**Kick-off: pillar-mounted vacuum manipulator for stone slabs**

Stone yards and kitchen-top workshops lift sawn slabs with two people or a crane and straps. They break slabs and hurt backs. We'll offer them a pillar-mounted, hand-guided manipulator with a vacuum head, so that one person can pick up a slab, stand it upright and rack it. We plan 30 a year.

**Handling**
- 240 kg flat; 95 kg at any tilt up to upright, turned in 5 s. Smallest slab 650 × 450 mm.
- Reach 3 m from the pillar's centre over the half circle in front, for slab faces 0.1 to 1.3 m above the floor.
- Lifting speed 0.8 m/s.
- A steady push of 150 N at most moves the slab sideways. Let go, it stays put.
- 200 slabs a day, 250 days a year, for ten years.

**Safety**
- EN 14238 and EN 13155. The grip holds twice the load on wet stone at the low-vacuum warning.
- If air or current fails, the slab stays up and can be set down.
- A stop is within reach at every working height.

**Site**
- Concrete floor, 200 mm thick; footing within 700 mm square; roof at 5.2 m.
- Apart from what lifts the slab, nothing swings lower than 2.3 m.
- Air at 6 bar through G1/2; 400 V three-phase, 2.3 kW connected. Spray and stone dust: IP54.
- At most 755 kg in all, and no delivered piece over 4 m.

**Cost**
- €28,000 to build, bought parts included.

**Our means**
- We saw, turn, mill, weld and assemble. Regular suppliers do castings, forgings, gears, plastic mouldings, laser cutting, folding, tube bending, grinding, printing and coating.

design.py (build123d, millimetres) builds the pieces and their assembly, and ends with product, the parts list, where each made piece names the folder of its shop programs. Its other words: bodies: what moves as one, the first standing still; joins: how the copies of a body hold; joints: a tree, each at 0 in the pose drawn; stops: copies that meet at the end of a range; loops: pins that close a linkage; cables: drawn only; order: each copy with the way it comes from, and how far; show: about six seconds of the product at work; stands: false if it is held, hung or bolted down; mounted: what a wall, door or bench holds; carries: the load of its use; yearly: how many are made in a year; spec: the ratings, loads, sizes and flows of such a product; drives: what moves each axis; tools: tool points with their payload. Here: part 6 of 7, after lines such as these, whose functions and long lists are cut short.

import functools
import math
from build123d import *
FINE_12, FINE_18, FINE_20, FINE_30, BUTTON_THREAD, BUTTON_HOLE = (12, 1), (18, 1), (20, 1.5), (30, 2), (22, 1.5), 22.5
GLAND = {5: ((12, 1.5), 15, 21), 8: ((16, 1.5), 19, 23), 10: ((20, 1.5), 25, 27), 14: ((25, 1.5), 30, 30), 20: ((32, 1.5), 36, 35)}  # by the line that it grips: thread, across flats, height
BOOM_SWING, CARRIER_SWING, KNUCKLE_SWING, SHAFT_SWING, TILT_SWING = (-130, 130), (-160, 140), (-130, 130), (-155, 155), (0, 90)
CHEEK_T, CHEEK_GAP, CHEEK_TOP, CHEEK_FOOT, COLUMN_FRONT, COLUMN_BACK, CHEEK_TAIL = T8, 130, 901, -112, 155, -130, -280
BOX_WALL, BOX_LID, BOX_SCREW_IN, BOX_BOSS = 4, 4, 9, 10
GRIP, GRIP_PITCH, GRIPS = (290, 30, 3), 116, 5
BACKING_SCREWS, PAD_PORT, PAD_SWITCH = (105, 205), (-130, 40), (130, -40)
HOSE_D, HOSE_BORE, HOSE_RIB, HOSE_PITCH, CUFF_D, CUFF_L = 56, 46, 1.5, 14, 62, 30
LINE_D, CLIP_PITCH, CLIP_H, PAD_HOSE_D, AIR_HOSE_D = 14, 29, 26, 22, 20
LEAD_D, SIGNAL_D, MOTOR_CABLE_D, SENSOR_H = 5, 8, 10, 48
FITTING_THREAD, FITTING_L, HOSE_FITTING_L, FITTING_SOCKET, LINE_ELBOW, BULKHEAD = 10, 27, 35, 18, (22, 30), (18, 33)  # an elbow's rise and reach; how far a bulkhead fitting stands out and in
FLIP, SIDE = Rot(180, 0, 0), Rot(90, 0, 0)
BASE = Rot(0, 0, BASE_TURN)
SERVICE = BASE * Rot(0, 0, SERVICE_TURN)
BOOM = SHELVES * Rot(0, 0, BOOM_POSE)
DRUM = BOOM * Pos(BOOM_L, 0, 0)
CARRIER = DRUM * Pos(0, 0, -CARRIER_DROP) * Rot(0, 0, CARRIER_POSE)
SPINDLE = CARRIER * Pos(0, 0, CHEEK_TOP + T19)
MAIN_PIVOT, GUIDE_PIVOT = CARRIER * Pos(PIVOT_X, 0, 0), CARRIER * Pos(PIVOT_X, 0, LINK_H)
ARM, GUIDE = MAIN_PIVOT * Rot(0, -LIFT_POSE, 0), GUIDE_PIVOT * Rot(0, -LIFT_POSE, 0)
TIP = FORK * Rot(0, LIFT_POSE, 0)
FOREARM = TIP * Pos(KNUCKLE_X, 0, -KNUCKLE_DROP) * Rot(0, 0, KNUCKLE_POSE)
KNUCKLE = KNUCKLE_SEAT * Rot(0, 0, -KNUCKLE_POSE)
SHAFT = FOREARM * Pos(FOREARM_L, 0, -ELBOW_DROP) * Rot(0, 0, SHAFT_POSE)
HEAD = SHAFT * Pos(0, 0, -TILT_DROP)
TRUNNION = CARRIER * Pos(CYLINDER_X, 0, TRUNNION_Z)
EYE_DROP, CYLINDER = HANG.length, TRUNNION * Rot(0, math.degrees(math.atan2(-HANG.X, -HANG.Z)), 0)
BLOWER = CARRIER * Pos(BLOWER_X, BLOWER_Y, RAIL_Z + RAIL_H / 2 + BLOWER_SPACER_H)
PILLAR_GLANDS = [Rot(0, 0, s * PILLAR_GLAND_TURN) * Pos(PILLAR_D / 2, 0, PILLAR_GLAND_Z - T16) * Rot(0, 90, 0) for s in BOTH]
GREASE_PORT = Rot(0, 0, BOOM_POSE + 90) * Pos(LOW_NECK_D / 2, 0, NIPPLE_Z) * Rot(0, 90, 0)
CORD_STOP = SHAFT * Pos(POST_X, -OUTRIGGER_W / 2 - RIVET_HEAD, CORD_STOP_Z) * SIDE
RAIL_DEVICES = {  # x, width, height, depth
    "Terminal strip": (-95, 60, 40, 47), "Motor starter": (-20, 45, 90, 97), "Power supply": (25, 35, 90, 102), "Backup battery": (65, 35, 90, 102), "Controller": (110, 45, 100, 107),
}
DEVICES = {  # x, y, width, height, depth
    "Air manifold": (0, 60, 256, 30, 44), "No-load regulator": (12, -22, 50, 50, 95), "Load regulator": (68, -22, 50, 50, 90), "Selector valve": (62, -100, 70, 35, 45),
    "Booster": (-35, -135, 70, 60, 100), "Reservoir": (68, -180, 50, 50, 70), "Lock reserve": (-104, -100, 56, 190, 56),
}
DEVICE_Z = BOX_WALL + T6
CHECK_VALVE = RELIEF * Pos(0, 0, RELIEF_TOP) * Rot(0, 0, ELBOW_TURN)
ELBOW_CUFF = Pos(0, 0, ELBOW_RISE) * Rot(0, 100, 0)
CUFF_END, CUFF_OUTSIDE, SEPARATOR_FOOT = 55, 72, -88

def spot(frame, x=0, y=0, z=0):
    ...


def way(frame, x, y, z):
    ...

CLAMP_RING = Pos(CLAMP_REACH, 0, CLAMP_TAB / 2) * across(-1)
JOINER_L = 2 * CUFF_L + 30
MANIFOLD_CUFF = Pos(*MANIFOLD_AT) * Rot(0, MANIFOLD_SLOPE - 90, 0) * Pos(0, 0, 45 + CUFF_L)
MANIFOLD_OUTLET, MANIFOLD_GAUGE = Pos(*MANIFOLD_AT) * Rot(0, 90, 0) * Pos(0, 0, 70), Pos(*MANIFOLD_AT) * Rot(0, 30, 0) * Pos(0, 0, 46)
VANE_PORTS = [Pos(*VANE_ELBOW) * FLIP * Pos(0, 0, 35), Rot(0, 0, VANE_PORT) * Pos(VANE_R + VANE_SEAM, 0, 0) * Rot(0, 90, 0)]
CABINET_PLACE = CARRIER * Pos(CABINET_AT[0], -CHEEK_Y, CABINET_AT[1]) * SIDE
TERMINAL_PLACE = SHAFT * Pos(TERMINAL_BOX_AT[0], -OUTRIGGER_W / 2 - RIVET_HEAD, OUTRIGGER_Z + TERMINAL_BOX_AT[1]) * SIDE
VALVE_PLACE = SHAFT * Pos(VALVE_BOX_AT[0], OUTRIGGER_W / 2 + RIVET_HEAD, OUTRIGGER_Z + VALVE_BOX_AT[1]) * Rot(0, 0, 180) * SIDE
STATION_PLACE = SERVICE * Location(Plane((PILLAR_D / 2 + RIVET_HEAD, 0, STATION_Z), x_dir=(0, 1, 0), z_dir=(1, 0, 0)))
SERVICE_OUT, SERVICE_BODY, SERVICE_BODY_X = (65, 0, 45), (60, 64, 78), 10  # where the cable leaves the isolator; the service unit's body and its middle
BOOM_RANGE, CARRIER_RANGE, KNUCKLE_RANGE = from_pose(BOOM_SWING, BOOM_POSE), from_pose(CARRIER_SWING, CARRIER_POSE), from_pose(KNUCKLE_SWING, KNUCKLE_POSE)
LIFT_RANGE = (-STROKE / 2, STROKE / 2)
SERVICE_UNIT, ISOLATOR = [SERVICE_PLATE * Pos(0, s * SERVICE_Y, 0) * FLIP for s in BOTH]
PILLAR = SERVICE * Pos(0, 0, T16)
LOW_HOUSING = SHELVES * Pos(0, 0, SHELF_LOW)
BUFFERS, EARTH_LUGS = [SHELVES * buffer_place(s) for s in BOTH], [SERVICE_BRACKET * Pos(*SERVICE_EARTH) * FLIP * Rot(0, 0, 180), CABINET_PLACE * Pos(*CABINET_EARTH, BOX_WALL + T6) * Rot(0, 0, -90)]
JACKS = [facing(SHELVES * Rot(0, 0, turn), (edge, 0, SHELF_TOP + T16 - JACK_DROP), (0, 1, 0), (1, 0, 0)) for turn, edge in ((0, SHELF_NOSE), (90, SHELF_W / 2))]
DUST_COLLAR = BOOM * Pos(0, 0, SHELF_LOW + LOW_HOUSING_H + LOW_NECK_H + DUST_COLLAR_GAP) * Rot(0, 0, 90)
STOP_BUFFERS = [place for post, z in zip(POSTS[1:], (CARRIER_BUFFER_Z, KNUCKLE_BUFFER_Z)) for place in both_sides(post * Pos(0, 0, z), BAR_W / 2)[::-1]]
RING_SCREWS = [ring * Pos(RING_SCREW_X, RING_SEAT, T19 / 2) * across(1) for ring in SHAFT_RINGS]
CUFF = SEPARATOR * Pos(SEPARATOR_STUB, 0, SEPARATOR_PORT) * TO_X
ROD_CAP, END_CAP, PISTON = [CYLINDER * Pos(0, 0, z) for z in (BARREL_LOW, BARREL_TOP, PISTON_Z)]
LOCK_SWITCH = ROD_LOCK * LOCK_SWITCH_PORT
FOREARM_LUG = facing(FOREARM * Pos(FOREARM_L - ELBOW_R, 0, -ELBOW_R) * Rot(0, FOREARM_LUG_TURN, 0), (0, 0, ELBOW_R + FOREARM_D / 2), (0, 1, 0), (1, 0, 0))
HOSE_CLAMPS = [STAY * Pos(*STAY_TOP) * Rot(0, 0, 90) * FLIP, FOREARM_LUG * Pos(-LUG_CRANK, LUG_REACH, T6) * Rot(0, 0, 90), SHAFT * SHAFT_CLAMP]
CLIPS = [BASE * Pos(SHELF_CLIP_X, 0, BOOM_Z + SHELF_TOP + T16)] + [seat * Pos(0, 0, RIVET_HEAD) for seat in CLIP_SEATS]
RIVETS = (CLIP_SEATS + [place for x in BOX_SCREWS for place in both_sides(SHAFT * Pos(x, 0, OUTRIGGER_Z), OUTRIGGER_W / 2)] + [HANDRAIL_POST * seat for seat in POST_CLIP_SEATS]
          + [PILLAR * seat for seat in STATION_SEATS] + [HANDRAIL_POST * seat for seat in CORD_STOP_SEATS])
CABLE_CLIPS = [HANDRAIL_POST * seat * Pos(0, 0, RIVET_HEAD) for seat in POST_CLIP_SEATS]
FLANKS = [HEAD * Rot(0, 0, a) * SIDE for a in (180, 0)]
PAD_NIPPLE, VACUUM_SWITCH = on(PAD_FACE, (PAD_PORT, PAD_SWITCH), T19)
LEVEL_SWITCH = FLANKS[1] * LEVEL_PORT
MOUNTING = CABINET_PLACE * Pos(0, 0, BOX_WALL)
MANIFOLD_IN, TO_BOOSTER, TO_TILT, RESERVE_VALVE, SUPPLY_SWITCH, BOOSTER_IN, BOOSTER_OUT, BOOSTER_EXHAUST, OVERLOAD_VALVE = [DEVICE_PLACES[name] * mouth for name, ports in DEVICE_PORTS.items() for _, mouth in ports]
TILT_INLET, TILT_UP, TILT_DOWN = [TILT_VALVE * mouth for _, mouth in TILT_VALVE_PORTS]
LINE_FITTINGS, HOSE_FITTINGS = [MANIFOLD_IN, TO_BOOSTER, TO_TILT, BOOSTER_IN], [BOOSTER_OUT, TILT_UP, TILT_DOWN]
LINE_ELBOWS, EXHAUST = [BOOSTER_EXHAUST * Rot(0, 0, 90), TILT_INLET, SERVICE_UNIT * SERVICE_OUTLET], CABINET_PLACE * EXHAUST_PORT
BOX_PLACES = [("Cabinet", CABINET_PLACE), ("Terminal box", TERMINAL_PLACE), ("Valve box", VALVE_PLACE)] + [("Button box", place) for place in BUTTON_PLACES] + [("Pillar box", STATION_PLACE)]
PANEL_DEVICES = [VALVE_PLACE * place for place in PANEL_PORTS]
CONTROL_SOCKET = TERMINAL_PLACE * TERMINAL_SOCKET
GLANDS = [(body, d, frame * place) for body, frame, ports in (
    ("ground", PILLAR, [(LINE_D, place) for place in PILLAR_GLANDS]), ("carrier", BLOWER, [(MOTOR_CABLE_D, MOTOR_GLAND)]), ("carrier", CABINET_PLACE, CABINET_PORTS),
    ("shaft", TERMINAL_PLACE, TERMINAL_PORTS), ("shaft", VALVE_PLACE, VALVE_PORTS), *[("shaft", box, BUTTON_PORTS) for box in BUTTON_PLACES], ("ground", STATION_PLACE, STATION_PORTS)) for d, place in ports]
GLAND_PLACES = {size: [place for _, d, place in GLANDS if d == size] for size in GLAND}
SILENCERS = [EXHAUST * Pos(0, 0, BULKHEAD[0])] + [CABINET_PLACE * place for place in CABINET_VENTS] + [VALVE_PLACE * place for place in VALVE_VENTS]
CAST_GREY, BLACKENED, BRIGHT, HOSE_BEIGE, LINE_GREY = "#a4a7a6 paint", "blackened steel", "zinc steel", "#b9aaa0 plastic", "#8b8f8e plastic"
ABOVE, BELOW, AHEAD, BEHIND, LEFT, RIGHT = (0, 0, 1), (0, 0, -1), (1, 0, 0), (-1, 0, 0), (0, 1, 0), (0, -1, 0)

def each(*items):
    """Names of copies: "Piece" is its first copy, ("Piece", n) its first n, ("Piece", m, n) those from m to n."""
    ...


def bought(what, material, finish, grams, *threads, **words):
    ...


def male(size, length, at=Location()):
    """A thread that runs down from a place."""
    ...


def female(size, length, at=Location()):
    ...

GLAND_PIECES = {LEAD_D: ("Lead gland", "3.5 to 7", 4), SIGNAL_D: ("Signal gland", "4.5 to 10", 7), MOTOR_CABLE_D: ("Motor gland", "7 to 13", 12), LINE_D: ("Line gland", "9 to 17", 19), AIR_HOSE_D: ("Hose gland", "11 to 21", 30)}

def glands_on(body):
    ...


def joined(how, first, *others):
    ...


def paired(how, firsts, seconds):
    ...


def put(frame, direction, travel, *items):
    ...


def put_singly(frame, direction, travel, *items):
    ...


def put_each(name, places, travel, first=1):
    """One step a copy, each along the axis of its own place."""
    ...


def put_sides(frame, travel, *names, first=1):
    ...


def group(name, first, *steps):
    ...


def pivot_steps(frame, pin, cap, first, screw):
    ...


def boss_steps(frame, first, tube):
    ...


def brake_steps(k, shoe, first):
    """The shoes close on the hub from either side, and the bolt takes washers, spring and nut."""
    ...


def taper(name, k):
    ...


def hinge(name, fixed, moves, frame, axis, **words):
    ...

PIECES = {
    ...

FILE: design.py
    "Emergency stop": bought("emergency stop button 22, two break contacts, 24 V", "PA6", "red plastic", 60, male(BUTTON_THREAD, 14)),
    "Push button": bought("push button 22, 24 V", "PA6", "black plastic", 35, male(BUTTON_THREAD, 14)),
    "Green lamp": bought("signal lamp 22, 24 V LED, green", "PC", "green plastic", 20, male(BUTTON_THREAD, 14)),
    "Red lamp": bought("signal lamp 22, 24 V LED, red", "PC", "red plastic", 20, male(BUTTON_THREAD, 14)),
    "Buzzer": bought("panel buzzer 22, 24 V, 90 dB", "PA6", "black plastic", 20, male(BUTTON_THREAD, 14)),
    "Tilt selector": bought("selector switch 22, 24 V, three positions, sprung to the middle", "PA6", "black plastic", 40, male(BUTTON_THREAD, 14)),
    "Cord stop": bought("pull-cord emergency stop, two break contacts, 24 V, latches until it is reset, IP65, with cord and knob", "PA6", "red plastic", 180),
    "Load knob": bought("potentiometer 10 k with knob, for a 22 hole", "PA6", "black plastic", 30, male(BUTTON_THREAD, 14)),
    "Panel nut": bought("fixing nut M22 x 1.5 of a button or lamp", "PA6", "black plastic", 2, female(BUTTON_THREAD, 6, FLIP)),
    # A gland's body, seal and dome nut are one solid, drawn shut on its line
    **{name: bought(f"cable gland M{GLAND[d][0][0]} x 1.5, cable {grips} mm, nylon", "PA6", "light grey plastic", grams, male(GLAND[d][0], BOX_BOSS - 1)) for d, (name, grips, grams) in GLAND_PIECES.items()},
    "Line clip": bought("twin line clamp 14", "PP", "dark grey plastic", 20),  # its two halves are one solid
    "Cable clip": bought("rubber-lined P-clip 8, for M6", "steel", BRIGHT, 9),
}


def brake_copies(k):
    return ("Shoe screw", 2 * k - 1, 2 * k), ("Brake bolt", k, k), ("Brake washer", 3 * k - 2, 3 * k), ("Brake spring", k, k), ("Brake nut", k, k)


BODIES = {
    "ground": [],
    "boom": each(("Boom channel", 2), "Boom end plate", "Boom bulkhead", "Pivot tube", ("Pivot journal", 2), "Dust collar", "Set screw", "Drum tube", ("Drum diaphragm", 2), "Drum lid", "Drum cover", ("Drum screw", 4), "Grommet", "Drum flange", ("Boom bearing inner ring", 2),
                 ("Hub flange", 2, 2), ("Hub bolt", 7, 12), "Carrier hub", ("Cartridge rib", 6), "Carrier stop ring", ("Carrier bearing cup", 2), ("Main seal", 3, 3), ("Line clip", 2, 4), ("Clip screw", 2, 4), ("Rivet nut", 3),
                 "Boom post", ("Hub brake shoe", 2), *brake_copies(1)),
    "carrier": each(("Carrier bearing cone", 2), "Carrier distance tube", "Carrier spindle", ("Carrier nut", 2), ("Spindle screw", 6), "Carrier post", ("Stop buffer", 2), ("Hub brake shoe", 3, 4), *brake_copies(2),
                    ("Cheek", 2), "Cheek edge guard", "Carrier top plate", "Front web", "Back web", "Cross plate", ("Trunnion arm", 2), ("Trunnion pin", 2), ("Trunnion screw", 6),
                    ("Side rail", 2), "Front rail", ("Shelf knee", 2), "Frame bar", "Frame post", "Frame upright", "Band bar", ("Band screw", 2),
                    ("Blower spacer", 3), ("Blower washer", 3), ("Blower bolt", 3), "Blower housing", "Reversing valve", "Filter union", "Vacuum filter", "Relief valve", "Check valve", "Filter hose", "Pipe union", "Water separator", "Separator band",
                    "Drain cock", "Hose cuff", "Main pin", "Guide pin", ("Arm bearing cone", 2), ("Bearing spacer", 2), ("Arm shim", 2), "Main distance tube", ("Large pin cap", 2), ("Small pin cap", 2), ("Pin screw", 4),
                    ("Guide spacer", 2), ("Guide shim", 2), "Guide eye ball", "Cabinet", "Cabinet lid", "Mounting plate", ("Cabinet screw", 4), "DIN rail", ("Rail screw", 2), *RAIL_DEVICES, *DEVICES,
                    ("Earth lug", 2, 2), ("Earth screw", 2, 2), ("Device screw", 14), ("Lid screw", 4), ("Silencer", 2), *glands_on("carrier"),
                    "Cuff band", "Reserve valve", "Supply switch", "Overload valve", ("Line fitting", 4), "Hose fitting", "Line elbow", "Exhaust bulkhead"),
    "impeller": each("Blower impeller"),
    "arm": each(("Arm channel", 2), ("Arm doubler", 2), ("Arm end plate", 2), ("Fork plate", 2), ("Tail plate", 2), ("Tail boss", 2), "Tail pin", "Tail sleeve", ("Tail washer", 2), ("Tail screw", 2), "Rod eye ball", "Limiter eye ball", "Main boss",
                ("Arm bearing cup", 2), ("Arm seal", 2), ("Arm bearing cone", 3, 4), ("Bearing spacer", 3, 4), ("Arm shim", 3, 4), "Tip distance tube", "Fork pin", ("Small pin cap", 3, 4), ("Pin screw", 5, 6),
                ("Line clip", 5, 6), ("Clip screw", 5, 6), ("Rivet nut", 4, 5), "Sensor pad", "Angle sensor", ("Device screw", 21, 22)),
    "guide rod": each("Guide tube", ("Guide plug", 2), ("Guide nut", 2), ("Guide eye", 2)),
    "tip link": each(("Link plate", 2), "Tip boss", ("Arm bearing cup", 3, 4), ("Arm seal", 3, 4), "Link pin", ("Small pin cap", 5, 6), ("Pin screw", 7, 8), ("Guide eye ball", 2, 2), ("Guide shim", 3, 4), "Hose stay", ("Stay screw", 2),
                     "Hose clamp", "Hose clamp screw", "Knuckle housing", "Knuckle stop ring", ("Swivel bearing cup", 2), "Swivel seal"),
    "forearm": each("Knuckle spindle", "Shaft spindle", ("Swivel bolt", 12), ("Swivel bearing cone", 4), "Dust washer", ("Swivel nut", 2), "Locking nut", "Knuckle seat", "Swivel seat", "Forearm tube", "Forearm sleeve", "Forearm cap", "Weld elbow",
                    "Drop tube", "Hose lug", ("Hose clamp", 2, 2), ("Hose clamp screw", 2, 2), ("Line clip", 7, 7), ("Clip screw", 7, 7), ("Rivet nut", 6, 6), "Stop post", "Post screw",
                    "Knuckle distance tube", "Shaft distance tube", ("Forearm web", 2), "Knuckle post", ("Stop buffer", 3, 4), ("Knuckle brake shoe", 2), *brake_copies(3)),
    "shaft": each("Swivel housing", ("Swivel bearing cup", 3, 4), ("Swivel seal", 2, 2), ("Shaft stop ring", 2), ("Ring screw", 2), ("Shaft flange", 2), "Shaft tube", ("Shaft screw", 4), ("Extension screw", 4), ("Hose lug", 2, 2),
                  ("Hose clamp", 3, 3), ("Hose clamp screw", 3, 3), ("Line clip", 8, 9), ("Clip screw", 8, 9), ("Rivet nut", 7, 14), "Extension disc", "Extension tube", "Extension base", "Tie post", ("Yoke screw", 4),
                  "Outrigger plate", "Clamp plate", ("Clamp bolt", 4), "Outrigger tube", "Handrail post", "Handrail", "Cross bar", ("Cross bar plate", 2), "Yoke top", ("Yoke leg", 2), ("Axle bush", 2), "Vane case", ("Vane screw", 8),
                  ("Vane shim", 2), "Level switch", ("Set screw", 2, 2), ("Cable clip", 2), ("Cable clip screw", 2), "Control socket", "Control plug",
                  "Suction manifold", ("Manifold screw", 2), "Vacuum gauge", "Head hose", "Hose joiner", "Terminal box", "Terminal box lid", ("Head terminal strip", 2), "Valve box", "Valve box lid", "Tilt valve",
                  ("Box screw", 4), ("Box screw seal", 4), ("Button box", 2), ("Button box lid", 2), ("Button box screw", 4), "Emergency stop", ("Push button", 3), "Green lamp", "Red lamp", "Load knob", ("Panel nut", 9),
                  "Tilt selector", "Buzzer", "Cord stop", ("Rivet nut", 17, 18), ("Box screw", 7, 8), ("Box screw seal", 7, 8), ("Hose fitting", 2, 3), ("Line elbow", 2, 2), ("Cross bar bolt", 2), ("Cross bar nut", 2), ("Device screw", 15, 20), ("Lid screw", 5, 20), ("Silencer", 3, 3), *glands_on("shaft")),
    "pad": each("Vane shaft", ("Tilt lever", 2), "Tilt plate", ("Tilt axle", 2), ("Axle screw", 8), ("Tilt cover", 2), ("Cover screw", 6), ("Pad stud", 4), ("Stud nut", 12), "Pad bracket", ("Pad bolt", 4), "Pad plate", "Pad seal",
                "Backing plate", ("Grip strip", GRIPS), ("Backing bolt", 4), ("Backing bolt seal", 4), "Pad nipple", "Vacuum switch"),
    "barrel": each("Cylinder barrel", "Rod cap", "End cap", ("Cap O-ring", 2), ("Buffer ring", 2), ("Rod bush", 2), "Rod wiper", "Blocking valve", ("Tie rod", 4), ("Tie nut", 20), "Trunnion ring", ("Trunnion bush", 2),
                   "Lowering valve", "Pressure sensor", "Cushion valve", "Cushion throttle", "Rod lock", "Lock switch", ("Lock screw", 4), "Limiter bracket", "Guide boss", ("Switch lug", 2), ("Proximity switch", 2), ("Switch nut", 4)),
    "piston": each("Piston", "Piston seal", "Guide band", "Piston screw", "Piston screw seal", "Piston rod", "Rod eye", "Limiter eye", "Limiter rod", ("Stop collar", 2), ("Jam nut", 4)),
}

JOINS = [
    # MAG fillet and butt welds; the grooves between link plates and knuckle housing are filled flush, and so are those of the pivot, whose roots are laid by TIG and tested by ultrasound
    *joined("weld", "Pillar tube-1", "Foot plate", ("Foot gusset", 4), "Foot ring", "Pillar flange", ("Flange rib", 6), "Service bracket"), *joined("weld", "Foot plate-1", ("Foot gusset", 4)), *joined("weld", "Pillar flange-1", ("Flange rib", 6)),
    *joined("weld", "Foot ring-1", ("Foot gusset", 4)), *joined("press", "Pillar flange-1", ("Flange dowel", 2)),
    *joined("weld", "Head tube-1", ("Pillar flange", 2, 2), ("Flange rib", 7, 12), "Lower shelf", "Top shelf", "Shelf gusset", ("Buffer bracket", 2)), *joined("weld", "Pillar flange-2", ("Flange rib", 7, 12)), *joined("weld", "Lower shelf-1", "Shelf gusset"),
    *joined("weld", "Head tube-1", "Head ring"), *joined("weld", "Top shelf-1", ("Shelf rib", 2), ("Jack lug", 2)), *joined("weld", "Arm channel-2", "Sensor pad"),
    *joined("weld", "Top hub-1", "Hub flange", ("Hub rib", 6)), *joined("weld", "Hub flange-1", ("Hub rib", 6)), *[join for k in (1, 2) for join in joined("weld", f"Buffer bracket-{k}", ("Buffer pad", 2))],
    *joined("weld", "Carrier hub-1", ("Hub flange", 2, 2), ("Cartridge rib", 6), "Carrier stop ring"), *joined("weld", "Hub flange-2", ("Cartridge rib", 6)),
    *joined("weld", "Boom channel-1", ("Boom channel", 2, 2), "Boom end plate", "Pivot tube", "Drum tube", "Boom post"), *joined("weld", "Boom channel-2", "Boom end plate", "Pivot tube", "Drum tube", "Boom post"),
    *joined("weld", "Boom bulkhead-1", ("Boom channel", 2)),  # all round, through the open tail, before the end plate and the pivot go in
    *joined("weld", "Pivot tube-1", ("Pivot journal", 2)), *joined("weld", "Drum tube-1", ("Drum diaphragm", 2), "Drum lid", "Drum flange"), *joined("weld", "Carrier top plate-1", "Carrier post"),
    *[join for k in (1, 2) for join in joined("weld", f"Cheek-{k}", "Carrier top plate", "Front web", "Back web", "Cross plate")], *joined("weld", "Cross plate-1", ("Trunnion arm", 2)),
    *joined("weld", "Cheek-1", ("Side rail", 2), ("Shelf knee", 2)), *joined("weld", "Front rail-1", ("Side rail", 2)), *paired("weld", [("Side rail", 2)], [("Shelf knee", 2)]),

    *joined("weld", "Frame bar-1", "Side rail", "Frame post", "Frame upright"), *joined("weld", "Band bar-1", "Frame post", "Frame upright"), *joined("weld", "Limiter bracket-1", ("Switch lug", 2), "Guide boss"),
    *joined("weld", "Arm channel-1", ("Arm channel", 2, 2)), *[join for k in (1, 2) for join in joined("weld", f"Arm channel-{k}", ("Arm end plate", 2), "Main boss", ("Fork plate", k, k), ("Tail plate", k, k), ("Arm doubler", k, k))],
    *joined("weld", "Main boss-1", ("Arm doubler", 2)),
    *paired("weld", [("Tail plate", 2)], [("Tail boss", 2)]), *joined("weld", "Guide tube-1", ("Guide plug", 2)), *joined("weld", "Tip boss-1", ("Link plate", 2)), *joined("weld", "Knuckle housing-1", ("Link plate", 2), "Knuckle stop ring"),
    *joined("weld", "Forearm tube-1", "Forearm sleeve", "Forearm cap", "Weld elbow", ("Forearm web", 2)), *joined("weld", "Knuckle seat-1", "Forearm sleeve", ("Forearm web", 2), "Knuckle post"), *joined("weld", "Weld elbow-1", "Drop tube", "Hose lug"),
    *joined("weld", "Drop tube-1", "Swivel seat"), *joined("weld", "Shaft tube-1", ("Shaft flange", 2), ("Hose lug", 2, 2)), *joined("weld", "Extension tube-1", "Extension disc", "Extension base"), *joined("weld", "Extension disc-1", "Tie post"),
    *joined("weld", "Outrigger tube-1", "Outrigger plate", "Handrail post"), *joined("weld", "Handrail post-1", "Handrail"), *joined("weld", "Cross bar-1", ("Cross bar plate", 2)),
    *joined("weld", "Yoke top-1", ("Yoke leg", 2)), *joined("weld", "Tilt plate-1", ("Tilt lever", 2)),
    # Bearing rings, seals and bushes in their seats
    *paired("press", ["Top hub", "Lower housing"], [("Boom bearing outer ring", 2)]), *paired("press", [("Pivot journal", 2)], [("Boom bearing inner ring", 2)]),
    *paired("press", ["Top hub", "Lower housing", "Carrier hub"], [("Main seal", 3)]), *joined("press", "Carrier hub-1", ("Carrier bearing cup", 2)),
    *joined("press", "Main boss-1", ("Arm bearing cup", 2), ("Arm seal", 2)), *joined("press", "Tip boss-1", ("Arm bearing cup", 3, 4), ("Arm seal", 3, 4)),
    *joined("press", "Knuckle housing-1", ("Swivel bearing cup", 2), "Swivel seal"), *joined("press", "Swivel housing-1", ("Swivel bearing cup", 3, 4), ("Swivel seal", 2, 2)),
    *joined("press", "Trunnion ring-1", ("Trunnion bush", 2)), *paired("press", [("Yoke leg", 2)], [("Axle bush", 2)]), *joined("press", "Rod cap-1", "Rod bush", "Rod wiper"), *joined("press", "Rod lock-1", ("Rod bush", 2, 2)),
    *joined("press", "Piston-1", "Piston seal"),  # it is stretched into its groove
    *joined("crimp", "Boom channel-1", ("Rivet nut", 3)), *joined("crimp", "Arm channel-1", ("Rivet nut", 4, 5)), *joined("crimp", "Forearm tube-1", ("Rivet nut", 6, 6)),
    *joined("crimp", "Shaft tube-1", ("Rivet nut", 7, 8)), *joined("crimp", "Outrigger tube-1", ("Rivet nut", 9, 12)), *joined("crimp", "Handrail post-1", ("Rivet nut", 13, 14), ("Rivet nut", 17, 18)),
    *joined("crimp", "Pillar tube-1", ("Rivet nut", 15, 16)), *joined("clamp", "Swivel housing-1", ("Shaft stop ring", 2)), *joined("clamp", "Cuff band-1", "Hose cuff"),
    *joined("clamp", "Separator band-1", "Water separator"), *joined("clamp", "Hose clamp-3", "Hose joiner"),  # the bands' own screws are left off
    *joined("snap", "DIN rail-1", *RAIL_DEVICES),
    *joined("press", "Filter hose-1", "Reversing valve", "Check valve"), *joined("press", "Head hose-1", "Hose joiner", "Suction manifold"),  # a spiral hose is screwed into its cuff with sealant
    *joined("glue", "Pad plate-1", "Pad seal"), *joined("glue", "Backing plate-1", ("Grip strip", GRIPS)), *paired("glue", ["End cap", "Rod cap"], [("Buffer ring", 2)]),
]

JOINTS = [  # the four upright axes are swung by hand; brakes hold three against the lean under load, and the shaft, whose load hangs near its axis, runs free
    hinge("boom", "ground", "boom", BOOM, ABOVE, range=BOOM_RANGE, holds_by=each("Hub brake shoe", "Top hub")),
    hinge("carrier", "boom", "carrier", SPINDLE, ABOVE, range=CARRIER_RANGE, holds_by=each(("Hub brake shoe", 3, 3), "Carrier hub")),
    hinge("arm", "carrier", "arm", MAIN_PIVOT, RIGHT),
    hinge("guide", "carrier", "guide rod", GUIDE_PIVOT, RIGHT),
    hinge("level", "arm", "tip link", TIP, RIGHT),
    hinge("knuckle", "tip link", "forearm", KNUCKLE, ABOVE, range=KNUCKLE_RANGE, holds_by=each("Knuckle brake shoe", "Knuckle housing")),
    hinge("shaft", "forearm", "shaft", SHAFT, ABOVE, range=SHAFT_SWING),
    hinge("tilt", "shaft", "pad", HEAD, LEFT, range=TILT_SWING),
    hinge("trunnion", "carrier", "barrel", TRUNNION, RIGHT),
    {"name": "lift", "type": "slide", "on": "barrel", "moves": "piston", "at": spot(PISTON), "axis": way(CYLINDER, *BELOW), "range": LIFT_RANGE},
    hinge("impeller", "carrier", "impeller", BLOWER, ABOVE),
]

ORDER = [
    {"put": each("Foot plate")}, put(BASE, ABOVE, 50, "Pillar tube"), put(BASE, ABOVE, 50, ("Foot gusset", 4)), put(BASE, ABOVE, 3200, "Foot ring"), put(BASE, ABOVE, 60, "Pillar flange"),
    *put_singly(BASE, BELOW, 50, ("Flange rib", 6)), put(SERVICE, AHEAD, 100, "Service bracket"), put(BASE, ABOVE, 25, ("Flange dowel", 2)),
    *[step for k in range(1, 5) for step in (group(f"jack {k}", [("Levelling screw", k, k)], put(BASE, BELOW, 45, ("Levelling nut", k, k))), put(BASE, ABOVE, 30, f"@jack {k}"))],
    group("head", ["Head tube"], put(BASE, BELOW, 170, "Head ring"), put(BASE, BELOW, 40, ("Pillar flange", 2, 2)), *put_singly(BASE, ABOVE, 50, ("Flange rib", 7, 12)), put(BASE, ABOVE, 760, "Lower shelf"), put(BASE, BELOW, 50, "Shelf gusset"), put(BASE, ABOVE, 50, "Top shelf"),
          put(BASE, ABOVE, 30, ("Shelf rib", 2)), *put_each("Jack lug", JACKS, 20), put(BASE, AHEAD, 50, ("Buffer bracket", 2)), *put_each("Buffer pad", BUFFERS, 20), *put_each("Boom buffer", BUFFERS, 35),
          *put_each("Buffer nut", [place * FLIP for place in BUFFERS], 25), put(BASE, ABOVE, 30, "Shelf edge guard")),
    put(BASE, ABOVE, 50, "@head"), *put_singly(BASE, ABOVE, 70, ("Pillar bolt", 12)), *put_singly(BASE, BELOW, 40, ("Pillar nut", 12)),

    group("boom", ["Boom channel"], put(BOOM, RIGHT, 90, "Boom bulkhead"), put(BOOM, RIGHT, 90, ("Boom channel", 2, 2)), put(BOOM, BEHIND, 30, "Boom end plate"), put(BOOM, ABOVE, 320, "Pivot tube"),
          put(BOOM, ABOVE, 40, "Pivot journal"), put(BOOM, BELOW, 40, ("Pivot journal", 2, 2)), put(BOOM, AHEAD, 60, "Drum tube"), put(BOOM, ABOVE, 50, "Drum diaphragm"), put(BOOM, BELOW, 140, ("Drum diaphragm", 2, 2)),
          put(BOOM, BELOW, 40, "Drum flange"), put(BOOM, ABOVE, 30, "Drum lid"), put(BOOM, ABOVE, 30, "Boom post"), put(BOOM, BELOW, 150, "Dust collar"), put(DUST_COLLAR, AHEAD, 25, "Set screw"),
          group("top housing", ["Top hub"], put(BASE, ABOVE, 30, "Hub flange"), put(BASE, BELOW, 100, ("Hub rib", 6)), put(BASE, ABOVE, 60, "Boom bearing outer ring", "Boom bearing inner ring"), put(BASE, BELOW, 30, "Main seal")),
          put(BASE, ABOVE, 140, "@top housing"), *brake_steps(1, "Hub brake shoe", 1),
          group("lower housing", ["Lower housing"], put(BASE, ABOVE, 120, ("Boom bearing outer ring", 2, 2), ("Boom bearing inner ring", 2, 2)), put(BASE, ABOVE, 30, ("Main seal", 2, 2)),
                put(LOW_HOUSING * GREASE_PORT, ABOVE, 15, "Grease nipple")),
          put(BASE, BELOW, 170, "@lower housing")),
    put(BASE, RIGHT, 600, "@boom"), put(BASE, RIGHT, 420, "Hub shim"), *put_singly(BASE, BELOW, 45, ("Hub bolt", 6)), put(BASE, BELOW, 50, ("Housing screw", 4)),
    *[step for k, jack in enumerate(JACKS, 1) for step in (group(f"boom jack {k}", [("Jack screw", k, k)], put(jack, BELOW, 80, ("Jack nut", k, k))), put(jack, ABOVE, 70, f"@boom jack {k}"))],

    group("carrier", ["Carrier top plate"], put(CARRIER, BELOW, 30, ("Cheek", 2)), put(CARRIER, AHEAD, 50, "Front web"), put(CARRIER, BEHIND, 220, "Back web"), put(CARRIER, BEHIND, 30, "Cross plate"),
          put(CARRIER, BEHIND, 30, ("Trunnion arm", 2)), put(CARRIER, LEFT, 30, ("Side rail", 2)), put(CARRIER, LEFT, 50, "Front rail"), put(CARRIER, BELOW, 50, ("Shelf knee", 2)), put(CARRIER, AHEAD, 30, "Frame bar"),
          put(CARRIER, AHEAD, 60, "Frame post"), put(CARRIER, ABOVE, 30, "Frame upright"), put(CARRIER, LEFT, 20, "Band bar"), put(CARRIER, ABOVE, 30, "Carrier post"), put(CARRIER, RIGHT, 20, "Cheek edge guard"),
          put(CARRIER, ABOVE, 30, "Carrier spindle"), put(CARRIER, BELOW, 50, ("Spindle screw", 6)), *put_each("Stop buffer", STOP_BUFFERS[:2], 20),
          group("cartridge", ["Carrier hub"], put(BASE, ABOVE, 140, ("Hub flange", 2, 2)), put(BASE, BELOW, 100, ("Cartridge rib", 6)), put(BASE, BELOW, 30, "Carrier stop ring"),
                put(BASE, BELOW, 60, *taper("Carrier bearing", 1)), put(BASE, BELOW, 30, ("Main seal", 3, 3))),
          put(BASE, ABOVE, 270, "@cartridge"), put(BASE, ABOVE, 220, "Carrier distance tube"), put(BASE, ABOVE, 80, *taper("Carrier bearing", 2)), put(BASE, ABOVE, 50, "Carrier nut"), put(BASE, ABOVE, 40, ("Carrier nut", 2, 2)),
          *brake_steps(2, "Hub brake shoe", 3)),
    put(BASE, BELOW, 170, "@carrier"), *put_singly(BASE, BELOW, 45, ("Hub bolt", 7, 12)), put(BASE, ABOVE, 20, "Drum cover"), put(BASE, ABOVE, 20, ("Drum screw", 4), "Grommet"),

    group("arm", ["Arm channel"], put(ARM, RIGHT, 60, "Arm doubler"), group("second half", [("Arm channel", 2, 2)], put(ARM, LEFT, 60, ("Arm doubler", 2, 2))), put(ARM, RIGHT, 30, "@second half"),
          put(ARM, LEFT, 130, "Main boss"), put(ARM, BEHIND, 30, "Arm end plate"), put(ARM, AHEAD, 30, ("Arm end plate", 2, 2)),
          *put_sides(ARM, 30, "Fork plate"), *put_sides(ARM, 30, "Tail plate"), *put_sides(ARM, 70, "Tail boss"), put(ARM, RIGHT, 20, "Sensor pad"), *boss_steps(ARM, 1, "Main distance tube")),
    put(CARRIER, BELOW, 260, "@arm"), *pivot_steps(CARRIER, "Main pin", "Large pin cap", 1, 1),
    group("guide rod", ["Guide tube"], *[step for k, side in ((1, BEHIND), (2, AHEAD)) for step in (put(GUIDE, side, 50, ("Guide plug", k, k)), put(GUIDE, side, 30, ("Guide nut", k, k)),
                                                                                                   put(GUIDE, side, 70, ("Guide eye", k, k), ("Guide eye ball", k, k)))]),
    put(CARRIER, BEHIND, 250, ("Guide spacer", 2)), put(GUIDE, AHEAD, 300, "@guide rod"), put(CARRIER, BEHIND, 250, ("Guide shim", 2)), *pivot_steps(CARRIER, "Guide pin", "Small pin cap", 1, 3),
    group("tip link", ["Tip boss"], *put_sides(TIP, 50, "Link plate"), put(TIP, AHEAD, 50, "Knuckle housing"), put(TIP, BELOW, 40, "Knuckle stop ring"), *boss_steps(TIP, 3, "Tip distance tube"),
          put(TIP, BELOW, 50, *taper("Swivel bearing", 1)), put(TIP, BELOW, 30, "Swivel seal")),
    put(TIP, AHEAD, 150, "@tip link"), *pivot_steps(TIP, "Fork pin", "Small pin cap", 3, 5), put(TIP, ABOVE, 70, ("Guide shim", 3, 4)), *pivot_steps(TIP, "Link pin", "Small pin cap", 5, 7),

    group("cylinder", ["Rod cap"], put(CYLINDER, ABOVE, 40, "Rod bush"), put(CYLINDER, ABOVE, 20, ("Buffer ring", 2, 2)), put(CYLINDER, BELOW, 20, "Rod wiper"), put(CYLINDER, ABOVE, 20, ("Cap O-ring", 2, 2)),
          put(CYLINDER, BELOW, 20, "Cushion valve", "Cushion throttle"),
          group("ring", ["Trunnion ring"], *put_sides(CYLINDER, 35, "Trunnion bush"), put(CYLINDER, ABOVE, 480, ("Tie rod", 4)), put(CYLINDER, BELOW, 440, ("Tie nut", 4)), put(CYLINDER, ABOVE, 190, ("Tie nut", 5, 8)), put(CYLINDER, BELOW, 190, ("Tie nut", 9, 10)),
                group("bracket", ["Limiter bracket"], put(CYLINDER, ABOVE, 20, "Guide boss"), put(CYLINDER, ABOVE, 20, "Switch lug"), put(CYLINDER, BELOW, 20, ("Switch lug", 2, 2)),
                      put(CYLINDER, AHEAD, 40, ("Proximity switch", 2)), put(CYLINDER, AHEAD, 40, ("Switch nut", 2)), put(CYLINDER, BEHIND, 25, ("Switch nut", 3, 4))),
                put(CYLINDER, BELOW, 190, "@bracket"), put(CYLINDER, BELOW, 170, ("Tie nut", 11, 12))),
          put(CYLINDER, ABOVE, 100, "@ring"), put(CYLINDER, BELOW, 40, ("Tie nut", 17, 20)), put(CYLINDER, ABOVE, 570, "Cylinder barrel"),
          group("piston", ["Piston"], put(CYLINDER, ABOVE, 30, "Piston seal"), {"put": each("Guide band"), "in_place": "wound"}, put(CYLINDER, BELOW, 30, "Piston rod"),
                put(CYLINDER, ABOVE, 30, "Piston screw seal"), put(CYLINDER, ABOVE, 70, "Piston screw")),
          put(CYLINDER, ABOVE, 970, "@piston"), group("end cap", ["End cap"], put(CYLINDER, BELOW, 20, "Cap O-ring"), put(CYLINDER, BELOW, 20, "Buffer ring")), put(CYLINDER, ABOVE, 80, "@end cap"),
          put(CYLINDER, ABOVE, 40, ("Tie nut", 13, 16)), put(CYLINDER, BEHIND, 40, "Blocking valve"), put(CYLINDER, ABOVE, 20, "Lowering valve", "Pressure sensor"),
          group("lock", ["Rod lock"], put(CYLINDER, BELOW, 35, ("Rod bush", 2, 2)), put(LOCK_SWITCH, ABOVE, 30, "Lock switch")),
          put(CYLINDER, BELOW, 390, "@lock"), put(CYLINDER, BELOW, 160, ("Lock screw", 4)), put(CYLINDER, BELOW, 30, "Jam nut"), put(CYLINDER, BELOW, 60, "Rod eye", "Rod eye ball")),
    put(CARRIER, BEHIND, 250, "@cylinder"), *put_sides(CARRIER, 50, "Trunnion pin"), put(CARRIER, LEFT, 25, ("Trunnion screw", 3)), put(CARRIER, RIGHT, 25, ("Trunnion screw", 4, 6)),
    group("limiter", ["Limiter rod"], put(CYLINDER, BELOW, 250, "Stop collar"), put(CYLINDER, BELOW, 230, ("Jam nut", 3, 3)), put(CYLINDER, BELOW, 60, ("Jam nut", 2, 2)), put(CYLINDER, BELOW, 50, "Limiter eye", "Limiter eye ball")),
    put(CYLINDER, BELOW, 320, "@limiter"), put(CARRIER, BEHIND, 60, "Tail sleeve"), put(CARRIER, RIGHT, 290, "Tail pin"), *put_sides(CARRIER, 20, "Tail washer"), *put_sides(CARRIER, 30, "Tail screw"),
    put(CYLINDER, ABOVE, 60, ("Stop collar", 2, 2)), put(CYLINDER, ABOVE, 40, ("Jam nut", 4, 4)),

    group("forearm", ["Forearm tube"], put(BASE, ABOVE, 150, "Forearm sleeve"), *put_sides(FOREARM, 20, "Forearm web"), put(BASE, ABOVE, 40, "Knuckle seat"), put(BASE, ABOVE, 30, "Knuckle post"),
          put(FOREARM, BEHIND, 30, "Forearm cap"), put(FOREARM, AHEAD, 30, "Weld elbow"), put(BASE, BELOW, 30, "Drop tube"), put(BASE, BELOW, 30, "Swivel seat"), put(FOREARM_LUG, LEFT, 30, "Hose lug"),
          put(BASE, ABOVE, 30, "Knuckle spindle"), put(BASE, ABOVE, 50, ("Swivel bolt", 6)), *put_each("Stop buffer", STOP_BUFFERS[2:], 20, 3),
          put(BASE, BELOW, 30, "Shaft spindle"), put(BASE, BELOW, 50, ("Swivel bolt", 7, 12)), put(BASE, BELOW, 40, "Stop post"), put(BASE, BELOW, 90, "Post screw")),
    put(BASE, BELOW, 240, "@forearm"), put(BASE, ABOVE, 200, "Knuckle distance tube"), put(BASE, ABOVE, 60, *taper("Swivel bearing", 2)), put(BASE, ABOVE, 40, "Dust washer"), put(BASE, ABOVE, 40, "Swivel nut"), put(BASE, ABOVE, 30, ("Swivel nut", 2, 2)),
    *brake_steps(3, "Knuckle brake shoe", 1),
    group("swivel", ["Swivel housing"], put(BASE, ABOVE, 50, ("Shaft stop ring", 2, 2)), put(BASE, ABOVE, 30, "Shaft stop ring"), *put_each("Ring screw", RING_SCREWS, 50),
          put(BASE, ABOVE, 50, *taper("Swivel bearing", 3)), put(BASE, ABOVE, 30, ("Swivel seal", 2, 2))),
    put(BASE, BELOW, 110, "@swivel"), put(BASE, BELOW, 80, "Shaft distance tube"), put(BASE, BELOW, 50, *taper("Swivel bearing", 4)), put(BASE, BELOW, 40, "Locking nut"),
    group("shaft", ["Shaft tube"], put(BASE, ABOVE, 30, "Shaft flange"), put(BASE, BELOW, 30, ("Shaft flange", 2, 2)), put(SHAFT, RIGHT, 30, ("Hose lug", 2, 2))),
    put(BASE, BELOW, 30, "@shaft"), *put_singly(BASE, BELOW, 50, ("Shaft screw", 4)),

    group("tilt head", ["Extension tube"], put(BASE, ABOVE, 30, "Extension disc"), put(BASE, BELOW, 30, "Extension base"), put(BASE, ABOVE, 20, "Tie post"),
          group("yoke", ["Yoke top"], put(BASE, BELOW, 30, ("Yoke leg", 2)), *put_sides(HEAD, 30, "Axle bush")),
          put(BASE, BELOW, 30, "@yoke"), put(BASE, BELOW, 50, ("Yoke screw", 4)), put(HEAD, AHEAD, 240, "Vane case", "Vane shaft"), put(BASE, BELOW, 190, ("Vane shim", 2)),
          put(LEVEL_SWITCH, ABOVE, 70, "Level switch"), put(HEAD, LEFT, 40, ("Vane screw", 4)), put(HEAD, RIGHT, 40, ("Vane screw", 5, 8)),
          group("pad", ["Tilt plate"], put(BASE, ABOVE, 30, ("Tilt lever", 2)),
                group("suction plate", ["Pad plate"], put(BASE, BELOW, 30, "Pad seal"), put(BASE, BELOW, 30, "Backing plate"), put(BASE, BELOW, 20, ("Grip strip", GRIPS)),
                      put(BASE, ABOVE, 10, ("Backing bolt seal", 4)), put(BASE, ABOVE, 40, ("Backing bolt", 4)), put(BASE, ABOVE, 30, "Pad nipple", "Vacuum switch"), put(BASE, ABOVE, 30, "Pad bracket"), put(BASE, ABOVE, 40, ("Pad bolt", 4)), put(BASE, ABOVE, 30, ("Pad stud", 4)), put(BASE, ABOVE, 140, ("Stud nut", 4)),
                      put(BASE, ABOVE, 70, ("Stud nut", 5, 8))),
                put(BASE, BELOW, 60, "@suction plate"), put(BASE, ABOVE, 40, ("Stud nut", 9, 12))),
          put(BASE, BELOW, 200, "@pad"), *put_sides(HEAD, 80, "Tilt axle"), put(HEAD, LEFT, 40, ("Axle screw", 4)), put(HEAD, RIGHT, 40, ("Axle screw", 5, 8)),
          *put_sides(HEAD, 20, "Tilt cover"), put(HEAD, LEFT, 25, ("Cover screw", 3)), put(HEAD, RIGHT, 25, ("Cover screw", 4, 6))),
    put(BASE, BELOW, 140, "@tilt head"), *put_singly(BASE, ABOVE, 50, ("Extension screw", 4)),
    group("handrail", ["Outrigger tube"], put(SHAFT, BEHIND, 30, "Outrigger plate"), put(BASE, BELOW, 60, "Handrail post"), put(SHAFT, AHEAD, 30, "Handrail"),
          group("cross bar", ["Cross bar"], *put_sides(SHAFT, 20, "Cross bar plate")), put(SHAFT, BEHIND, 30, "@cross bar"), put(SHAFT, BEHIND, 100, ("Cross bar bolt", 2)), put(SHAFT, AHEAD, 20, ("Cross bar nut", 2))),
    put(SHAFT, AHEAD, 30, "@handrail"), put(SHAFT, BEHIND, 30, "Clamp plate"), put(SHAFT, BEHIND, 120, ("Clamp bolt", 4)), put(SHAFT, BEHIND, 20, ("Set screw", 2, 2)), *put_each("Rivet nut", RIVETS, 16),

    put(BASE, ABOVE, 60, ("Blower spacer", 3)), put(BASE, ABOVE, 40, "Blower housing", "Blower impeller"), put(BASE, BELOW, 10, ("Blower washer", 3)), put(BASE, BELOW, 120, ("Blower bolt", 3)),
    put(BASE, ABOVE, 40, "Reversing valve"), put(CARRIER, AHEAD, 40, "Pipe union"),
    group("separator", ["Water separator"], put(BASE, BELOW, 130, "Separator band"), put(BASE, BELOW, 30, "Drain cock"), put(CARRIER, AHEAD, 40, "Hose cuff"), put(CARRIER, AHEAD, 40, "Cuff band")),
    put(CARRIER, AHEAD, 40, "@separator"), put(CARRIER, RIGHT, 25, ("Band screw", 2)), put(BASE, ABOVE, 40, "Filter union"), put(BASE, ABOVE, 40, "Vacuum filter"), put(BASE, ABOVE, 40, "Relief valve"),
    group("filter line", ["Check valve"], put(CHECK_VALVE * ELBOW_CUFF, ABOVE, 40, "Filter hose")), put(BASE, ABOVE, 40, "@filter line"),
    group("head line", ["Head hose"], put(HOSE_CLAMPS[2] * CLAMP_RING, BELOW, 40, "Hose joiner"), put(HOSE_CLAMPS[2] * CLAMP_RING, BELOW, 70, ("Hose clamp", 3, 3)), put(HEAD * MANIFOLD_CUFF, BELOW, 40, "Suction manifold"),
          put(HEAD * MANIFOLD_GAUGE, ABOVE, 20, "Vacuum gauge")),
    put(SHAFT, BEHIND, 220, "@head line"), put(HEAD, LEFT, 25, ("Manifold screw", 2)), put(TIP, LEFT, 20, "Hose stay"), put(TIP, LEFT, 25, ("Stay screw", 2)),
    *put_each("Hose clamp", HOSE_CLAMPS[:2], 20), *put_each("Hose clamp screw", HOSE_CLAMPS, 15), *put_each("Line clip", CLIPS, 10), *put_each("Clip screw", CLIPS, 42),
    *put_each("Cable clip", CABLE_CLIPS, 10), *put_each("Cable clip screw", CABLE_CLIPS, 20),

    put(SERVICE, AHEAD, 20, "Earth lug"), put(SERVICE, AHEAD, 20, "Earth screw"), group("service unit", ["Air service unit"], put(LINE_ELBOWS[2], ABOVE, 15, ("Line elbow", 3, 3))),
    put(SERVICE, AHEAD, 30, "@service unit"), put(SERVICE, AHEAD, 30, "Isolator"), put(SERVICE, AHEAD, 110, ("Service screw", 4)),
    put(STATION_PLACE, ABOVE, 30, "Pillar box"), put(STATION_PLACE, ABOVE, 70, ("Box screw seal", 5, 6)), put(STATION_PLACE, ABOVE, 80, ("Box screw", 5, 6)),
    put(ARM, RIGHT, 20, "Angle sensor"), put(ARM, RIGHT, 20, ("Device screw", 21, 22)),
    group("panel", ["Mounting plate"], group("booster", ["Booster"], put(BOOSTER_EXHAUST, ABOVE, 15, "Line elbow")), put(MOUNTING, ABOVE, 20, "@booster"),
          put(MOUNTING, ABOVE, 110, "DIN rail", ("Earth lug", 2, 2), *[name for name in DEVICES if name != "Booster"]), put(MOUNTING, ABOVE, 110, ("Rail screw", 2), ("Earth screw", 2, 2), ("Device screw", 14)),
          *put_each("Line fitting", LINE_FITTINGS, 15), put(BOOSTER_OUT, ABOVE, 15, "Hose fitting"), put(RESERVE_VALVE, ABOVE, 15, "Reserve valve"),
          put(MOUNTING, ABOVE, 20, "Supply switch", "Overload valve"), put(MOUNTING, ABOVE, 20, *RAIL_DEVICES)),
    put(CABINET_PLACE, ABOVE, 30, "Cabinet"), put(CABINET_PLACE, ABOVE, 160, "@panel"), put(CABINET_PLACE, ABOVE, 170, ("Cabinet screw", 4)),
    put(TERMINAL_PLACE, ABOVE, 30, "Terminal box"), put(TERMINAL_PLACE, ABOVE, 110, ("Box screw seal", 2)), put(TERMINAL_PLACE, ABOVE, 120, ("Box screw", 2)),
    put(TERMINAL_PLACE, ABOVE, 110, "Head terminal strip"), put(TERMINAL_PLACE, ABOVE, 110, ("Device screw", 15, 16)),
    put(VALVE_PLACE, ABOVE, 30, "Valve box"), put(VALVE_PLACE, ABOVE, 170, ("Box screw seal", 3, 4)), put(VALVE_PLACE, ABOVE, 180, ("Box screw", 3, 4)),
    *[step for k, name, place in zip((9, 8, 7), ("Buzzer", "Red lamp", "Green lamp"), PANEL_DEVICES[::-1])
      for step in (put(place, ABOVE, 30, name), {"put": each(("Panel nut", k, k)), "path": [[30 * v for v in way(place, *BELOW)], [140 * v for v in way(VALVE_PLACE, *ABOVE)]]})],
    group("tilt valve", ["Tilt valve"], *put_each("Hose fitting", HOSE_FITTINGS[1:], 15, 2), put(TILT_INLET, ABOVE, 15, ("Line elbow", 2, 2))),
    put(VALVE_PLACE, ABOVE, 170, ("Head terminal strip", 2, 2)), put(VALVE_PLACE, ABOVE, 170, ("Device screw", 19, 20)), put(VALVE_PLACE, ABOVE, 170, "@tilt valve"), put(VALVE_PLACE, ABOVE, 170, ("Device screw", 17, 18)),
    put(SHAFT, BEHIND, 80, ("Button box", 2)), put(SHAFT, LEFT, 15, ("Button box screw", 2)), put(SHAFT, RIGHT, 15, ("Button box screw", 3, 4)),
    put(CORD_STOP, ABOVE, 30, "Cord stop"), put(CORD_STOP, ABOVE, 50, ("Box screw seal", 7, 8)), put(CORD_STOP, ABOVE, 60, ("Box screw", 7, 8)),
    *[step for d, (name, *_) in GLAND_PIECES.items() for step in put_each(name, GLAND_PLACES[d], 12)], put(EXHAUST, ABOVE, 40, "Exhaust bulkhead"), *put_each("Silencer", SILENCERS, 15),
    put(CONTROL_SOCKET, ABOVE, 15, "Control socket"), put(CONTROL_SOCKET, ABOVE, 15, "Control plug"),
    group("right lid", ["Button box lid"], put(SHAFT, AHEAD, 45, "Emergency stop", ("Push button", 2)), put(SHAFT, BEHIND, 40, ("Panel nut", 3))),
    group("left lid", [("Button box lid", 2, 2)], put(SHAFT, AHEAD, 45, "Load knob", ("Push button", 3, 3), "Tilt selector"), put(SHAFT, BEHIND, 40, ("Panel nut", 4, 6))),
    group("pillar lid", ["Pillar box lid"], put(STATION_PLACE, ABOVE, 45, ("Emergency stop", 2, 2), ("Push button", 4, 4)), put(STATION_PLACE, BELOW, 40, ("Panel nut", 10, 11))), put(STATION_PLACE, ABOVE, 45, "@pillar lid"),
    put(CABINET_PLACE, ABOVE, 20, "Cabinet lid"), put(TERMINAL_PLACE, ABOVE, 20, "Terminal box lid"), put(VALVE_PLACE, ABOVE, 20, "Valve box lid"), put(SHAFT, AHEAD, 45, "@right lid"), put(SHAFT, AHEAD, 45, "@left lid"),
    *[put(box, ABOVE, 20, ("Lid screw", 4 * k + 1, 4 * k + 4)) for k, (_, box) in enumerate(BOX_PLACES)],
]


def cable(d, finish, *legs):
    """A leg is a body, a frame and points in that frame; three more numbers on a point are its heading, which else follows the neighbours."""
    points = [(body, Vector(spot(frame, *p[:3])), p[3:] and way(frame, *p[3:])) for body, frame, *leg in legs for p in leg]
    chords = [(b[1] - a[1]).normalized() for a, b in zip(points, points[1:])]
    headings = [tuple((a + b).normalized()) for a, b in zip(chords[:1] + chords, chords + chords[-1:])]
    return {"d": d, "finish": finish, "through": [[body, tuple(at), given or heading] for (body, at, given), heading in zip(points, headings)]}


def leaving(gland):
    body, d, place = gland
    return body, place, (0, 0, -BOX_BOSS, *ABOVE), (0, 0, GLAND[d][2] + 4, *ABOVE)


def entering(gland):
    body, d, place = gland
    return body, place, (0, 0, GLAND[d][2] + 4, *BELOW), (0, 0, -BOX_BOSS, *BELOW)


def socket(body, place, length, heading):
    """Where a line ends in a straight fitting: ABOVE if it leaves, BELOW if it comes in."""
    return body, place, *[(0, 0, z, *heading) for z in (length - FITTING_SOCKET + 1, length + 2)[::heading[2]]]


def elbow_socket(body, place, heading):
    """Where a line ends in an elbow: AHEAD if it leaves, BEHIND if it comes in."""
    rise, reach = LINE_ELBOW
    return body, place, *[(x, 0, rise, *heading) for x in (reach - FITTING_SOCKET + 1, reach + 2)[::heading[0]]]


def clipped(body, side, *clips):
    return [(body, clip, *[(x, side * CLIP_PITCH / 2, CLIP_H / 2, *AHEAD) for x in (-14, 14)]) for clip in clips]


def supply_line(s, finish, start, inlet, end):
    """Up the pillar, over the top shelf, in a loop that is slack at both ends of the swing, along the boom and down through the carrier's spindle."""
    y, x = s * CLIP_PITCH / 2, (CARRIER.inverse() * inlet[2]).position.X
    return cable(LINE_D, finish, start, ("ground", PILLAR * PILLAR_GLANDS[(1 - s) // 2], (65, 0, 82, *BEHIND)), entering(GLANDS[(1 - s) // 2]),
                 ("ground", SERVICE, (80 + 2 * y, y, 1480, *ABOVE)), ("ground", BASE, (-20, y, 4590, *ABOVE), (70, y, 4685, *AHEAD), (330, y, 4653, *AHEAD)), *clipped("ground", s, CLIPS[0]),
                 ("ground", BASE, (735, 40 + y, 4670), (810, 105 + y, 4580)), ("boom", BOOM, (110, 300 + y, 200), (190, 135 + y, 145)), *clipped("boom", s, *CLIPS[1:4]),
                 ("boom", DRUM, (-170, 25 + y, 165), (-55, 8 * s, 205, *AHEAD), (0, 8 * s, 150, *BELOW)), ("carrier", CARRIER, (8 * s, 0, CHEEK_TOP - 6, *BELOW), (x / 2 - 6, -60, 830)),
                 entering(inlet), end)


def control_line(s, finish, start, outlet, *last):
    """From the cabinet along the arm, in loops across knuckle and shaft swivel, and down the shaft."""
    k = 8 * s
    return cable(LINE_D, finish, start, leaving(outlet), ("carrier", CARRIER, (130, -140 - 3 * k, 105), (195, -125 - 2 * k, 38), (270 - k, -95 - k, 85 + k), (320 - k, -15 + k, 135)), *clipped("arm", s, *CLIPS[4:6]),
                 ("arm", ARM, (1230, -30 + k, 102)), ("tip link", TIP, (20, -105 + k, 50), (175 + k, -130, -120), (215 + k, -60, -295), (185 + k, 40, -490)),
                 ("forearm", FOREARM, (205, 10 + k, -425 + k), (345, 95 + k, -375), (425, 110 + k, -150)), *clipped("forearm", -s, CLIPS[6]),
                 ("forearm", FOREARM, (715, 78, -30 + 1.5 * k), (835, 5, -105 + 1.5 * k), (850, -85, -210 + k)),
                 ("shaft", SHAFT, (-190, 35 + k, -75), (-232, 90 + k, -205), (-190, 90 + k, -325 + k), (-85, 70 + k, -325 + k)), *clipped("shaft", s, *CLIPS[7:]), *last)


def link(d, finish, body, frame, *points):
    return cable(d, finish, (body, frame, *points))


def cylinder_lead(inlet, y, start, *points):
    """From a valve or sensor on the cylinder to the top of the cabinet's terminal strip."""
    return cable(LEAD_D, LINE_GREY, start, ("carrier", CARRIER, *points), entering(inlet), ("carrier", CABINET_PLACE, (-105, y, STRIP_TOP, *BELOW)))


MOTOR_IN, POWER_IN, AIR_IN, VALVE_OUT, MOTOR_OUT, CYLINDER_OUT, AIR_OUT, CONTROL_OUT, BLOCKING_OUT, *LIMIT_INS = GLANDS[2:13]
SENSOR_IN, LOWERING_IN, CUSHION_IN, LOCK_SWITCH_IN, LOCK_IN, LOCK_AIR_IN, ANGLE_IN = GLANDS[13:20]
BUTTONS_OUT, CORD_IN, TILT_AIR_IN, SWITCH_IN, LEVEL_IN, BUTTONS_IN, UP_OUT, DOWN_OUT, RIGHT_TOP, RIGHT_FOOT, LEFT_FOOT, LEFT_TOP, STATION_OUT = GLANDS[20:]
STRIP_TOP = DEVICE_Z + RAIL_DEVICES["Terminal strip"][3]
WIRE, TUBE, EARTH = "dark blue plastic", "blue plastic", "#a8c030 plastic"

# Air, 6 bar: service unit > air line, 12 bore > manifold with the supply switch, which feeds booster, both regulators and the tilt line. A whole stroke up takes about 40 normal litres empty and 77 with 240 kg.
#   No-load or load regulator > selector valve and choke > reservoir with the overload valve > booster > cylinder line > blocking valve > end cap; the booster lets off through a tube and a silencer outside the cabinet.
#   Manifold > non-return valve > lock reserve > rod lock: the reserve opens the lock three times after the supply has gone. The lock holds 30 kN, twice the rod's force with 240 kg and 1.6 times the cylinder's thrust.
#   The rod side breathes through the cushion valve. Tilt line > tilt valve > two hoses > vane drive.
# Suction: pad > manifold with its gauge > hoses > separator > reversing valve > check valve > filter > blower, 430 mbar at its relief valve. The vacuum switch has a port of its own in the pad.
# 400 V three-phase, 16 A: isolator with fuses > 4G2.5 > terminal strip > motor starter, set to 4.9 A > 4G1.5 > blower motor, 2.2 kW. Pillar, mounting plate and motor each have an earth screw.
# 24 V, 2.5 A: power supply > backup battery, good for 20 minutes > controller. Its outputs reach the starter's coil, the load regulator, the rod lock and the selector, reversing, blocking, cushion and lowering valves,
#   0.1 to 0.4 A each and 1.8 A at most; its analogue output sets the load regulator. Its inputs, each on a lead of its own: pressure sensor, supply switch, lock switch, angle sensor and the two proximity switches.
#   An 18-core cable plugs into the terminal box and goes on through both button boxes to the valve box, which holds the tilt valve, the lamps and the buzzer, and takes the leads of vacuum switch and level switch.
#   Right box, from the top: suction, release, stop. Left box: load knob, release, tilt.
#   The cord stop on the handrail's post is wired in series with the right box's stop, at the terminal box's strip.
#   Pillar box, which stays in reach when the head is high: lower, stop. Its six cores go to the isolator's terminals and on inside the supply cable, a hybrid 4G2.5 + 6 x 0.5.
# The controller's rules
#   Grip: with 400 mbar in the pad the lamp turns green. While the suction button is then held, the pressure rises by 0.5 bar a second; let go, the setting stays, whatever the vacuum does.
#   Balance: the setting and its limits hold for the arm at 18 degrees, where it asks most. Elsewhere the load regulator is set lower, by 5% at most, from a table over the angle sensor's reading
#     that is taught with a test slab; so a slab floats at every height.
#   Limits: the rise ends at the knob's setting, at 4.8 bar (240 kg) at the latest, and at 3.2 bar (95 kg) unless the level switch sees the vane. A limit only ends a rise, and never lets air off.
#     Whatever the controller does, the overload valve holds the pilot pressure to 5.3 bar, a tenth over the highest setting, which lifts 310 kg.
#   Tilt: until the selector is turned to upright, the tilt valve keeps 6 bar on the vane's level side, 1100 N m against a slab that hangs off centre. Over 95 kg it doesn't tilt up, but always back to level.
#     If the level signal goes with more than 95 kg on: red lamp and buzzer; the balance and the pressure on the vane stay.
#   Under 380 mbar, without mains, or when the supply switch opens: red lamp and buzzer, from the battery. Without air the blocking valve traps the balance pressure and the rod lock shuts.
#   Lowering, by both release buttons or the pillar's button: the blocking valve shuts and the rod lock opens, from its reserve if need be. Only while the lock switch shows it open,
#     the lowering valve lets the arm down at 0.2 m/s; so a slab can be set down without air and mains, and the cylinder is never bled under a slab that hangs on the lock.
#   Release: the pad is blown off only while both release buttons are held, the lock switch shows the lock open, the pressure sensor reads no-load and the angle sensor has shown the arm at rest for half a second.
#     Then the slab's weight is on neither cylinder nor lock, so it rests. If any of these is missing, suction stays on.
#   Slab lost, under 30 mbar with load pressure on, or the angle sensor shows over 1 m/s at the pad: the rod lock and the blocking and cushion valves shut. After a lost slab the lowering valve bleeds the cylinder to no-load;
#     else the lock opens again only while the cylinder has the pressure that last balanced the arm.
#   Ends of the stroke: the angle sensor gives the arm's place and direction. 60 before an end, by that sensor or by the collar's switch, whichever is first, a valve shuts for one second if the arm runs toward that end.
#     Going up it is the cushion valve, and the rod side stops 139 J in 43; going down it is the blocking valve. The valve then opens again, so the arm can always be filled, bled and moved off either end.
#     If a switch and the sensor disagree, the red lamp shows and no slab is picked up.
#   Stop, at the head or the pillar: the rod lock and the blocking, cushion and tilt valves shut, as they do without current or air; suction stays on.
CABLES = [
    cable(HOSE_D, HOSE_BEIGE, ("carrier", CUFF, (0, 0, CUFF_END - CUFF_L + 1, *ABOVE), (0, 0, CUFF_END, *ABOVE)), ("carrier", CARRIER, (695, 340, 660), (775, 400, 500), (880, 445, 335), (1035, 420, 262)),
          ("tip link", TIP, (-160, 290, 185), (-80, 125, 298)), ("tip link", HOSE_CLAMPS[0] * CLAMP_RING, (0, 0, 0, *BELOW)), ("tip link", TIP, (145, 35, 280), (230, 35, 113), (266, 35, -87)),
          ("forearm", FOREARM, (45, -150, -10), (115, -140, -165), (230, -100, -235), (375, -85, -150), (515, -105, -40), (650, -160, 40), (765, -145, 50)),
          ("forearm", HOSE_CLAMPS[1] * CLAMP_RING, (0, 0, 0, *ABOVE)), ("forearm", FOREARM, (870, 130, -150)),
          ("shaft", SHAFT, (175, -260, -95), (225, -305, -295), (195, -295, -465), (90, -235, -548)),
          ("shaft", HOSE_CLAMPS[2] * CLAMP_RING, (0, 0, -JOINER_L / 2 - 20, *ABOVE), (0, 0, CUFF_L - JOINER_L / 2 - 1, *ABOVE))),
    cable(PAD_HOSE_D, LINE_GREY, ("shaft", HEAD * MANIFOLD_OUTLET, (0, 0, -25, *ABOVE), (0, 0, 20, *ABOVE)), ("shaft", HEAD, (286, 130, 215), (419, 110, 160), (464, 70, 25)),
          ("pad", HEAD, (400, 55, -95), (120, PAD_PORT[1], -120, *BEHIND), (PAD_PORT[0] + 72, PAD_PORT[1], -120, *BEHIND), (*PAD_PORT, -192, *BELOW)), ("pad", PAD_NIPPLE, (0, 0, 16, *BELOW))),
    cable(AIR_HOSE_D, LINE_GREY, socket("shaft", TILT_UP, HOSE_FITTING_L, ABOVE), leaving(UP_OUT),
          ("shaft", SHAFT, (365, 85, -1068), (290, 60, -1185)), ("shaft", HEAD, (150, 75, 363), (0, 100, 372), (-90, 118, 340), (-120, 112, 255)),
          ("shaft", FLANKS[1] * VANE_PORTS[0], (0, 0, 40, *BELOW), (0, 0, -15, *BELOW))),
    cable(AIR_HOSE_D, LINE_GREY, socket("shaft", TILT_DOWN, HOSE_FITTING_L, ABOVE), leaving(DOWN_OUT), ("shaft", SHAFT, (412, 85, -1114), (350, 55, -1270)),
          ("shaft", FLANKS[1] * VANE_PORTS[1], (0, 0, 40, *BELOW), (0, 0, -15, *BELOW))),
    supply_line(1, LINE_GREY, elbow_socket("ground", LINE_ELBOWS[2], AHEAD), AIR_IN, socket("carrier", MANIFOLD_IN, FITTING_L, BELOW)),
    supply_line(-1, LINE_GREY, ("ground", ISOLATOR, (*SERVICE_OUT, *AHEAD)), POWER_IN, ("carrier", CABINET_PLACE, (-98, 175, 30, *RIGHT))),
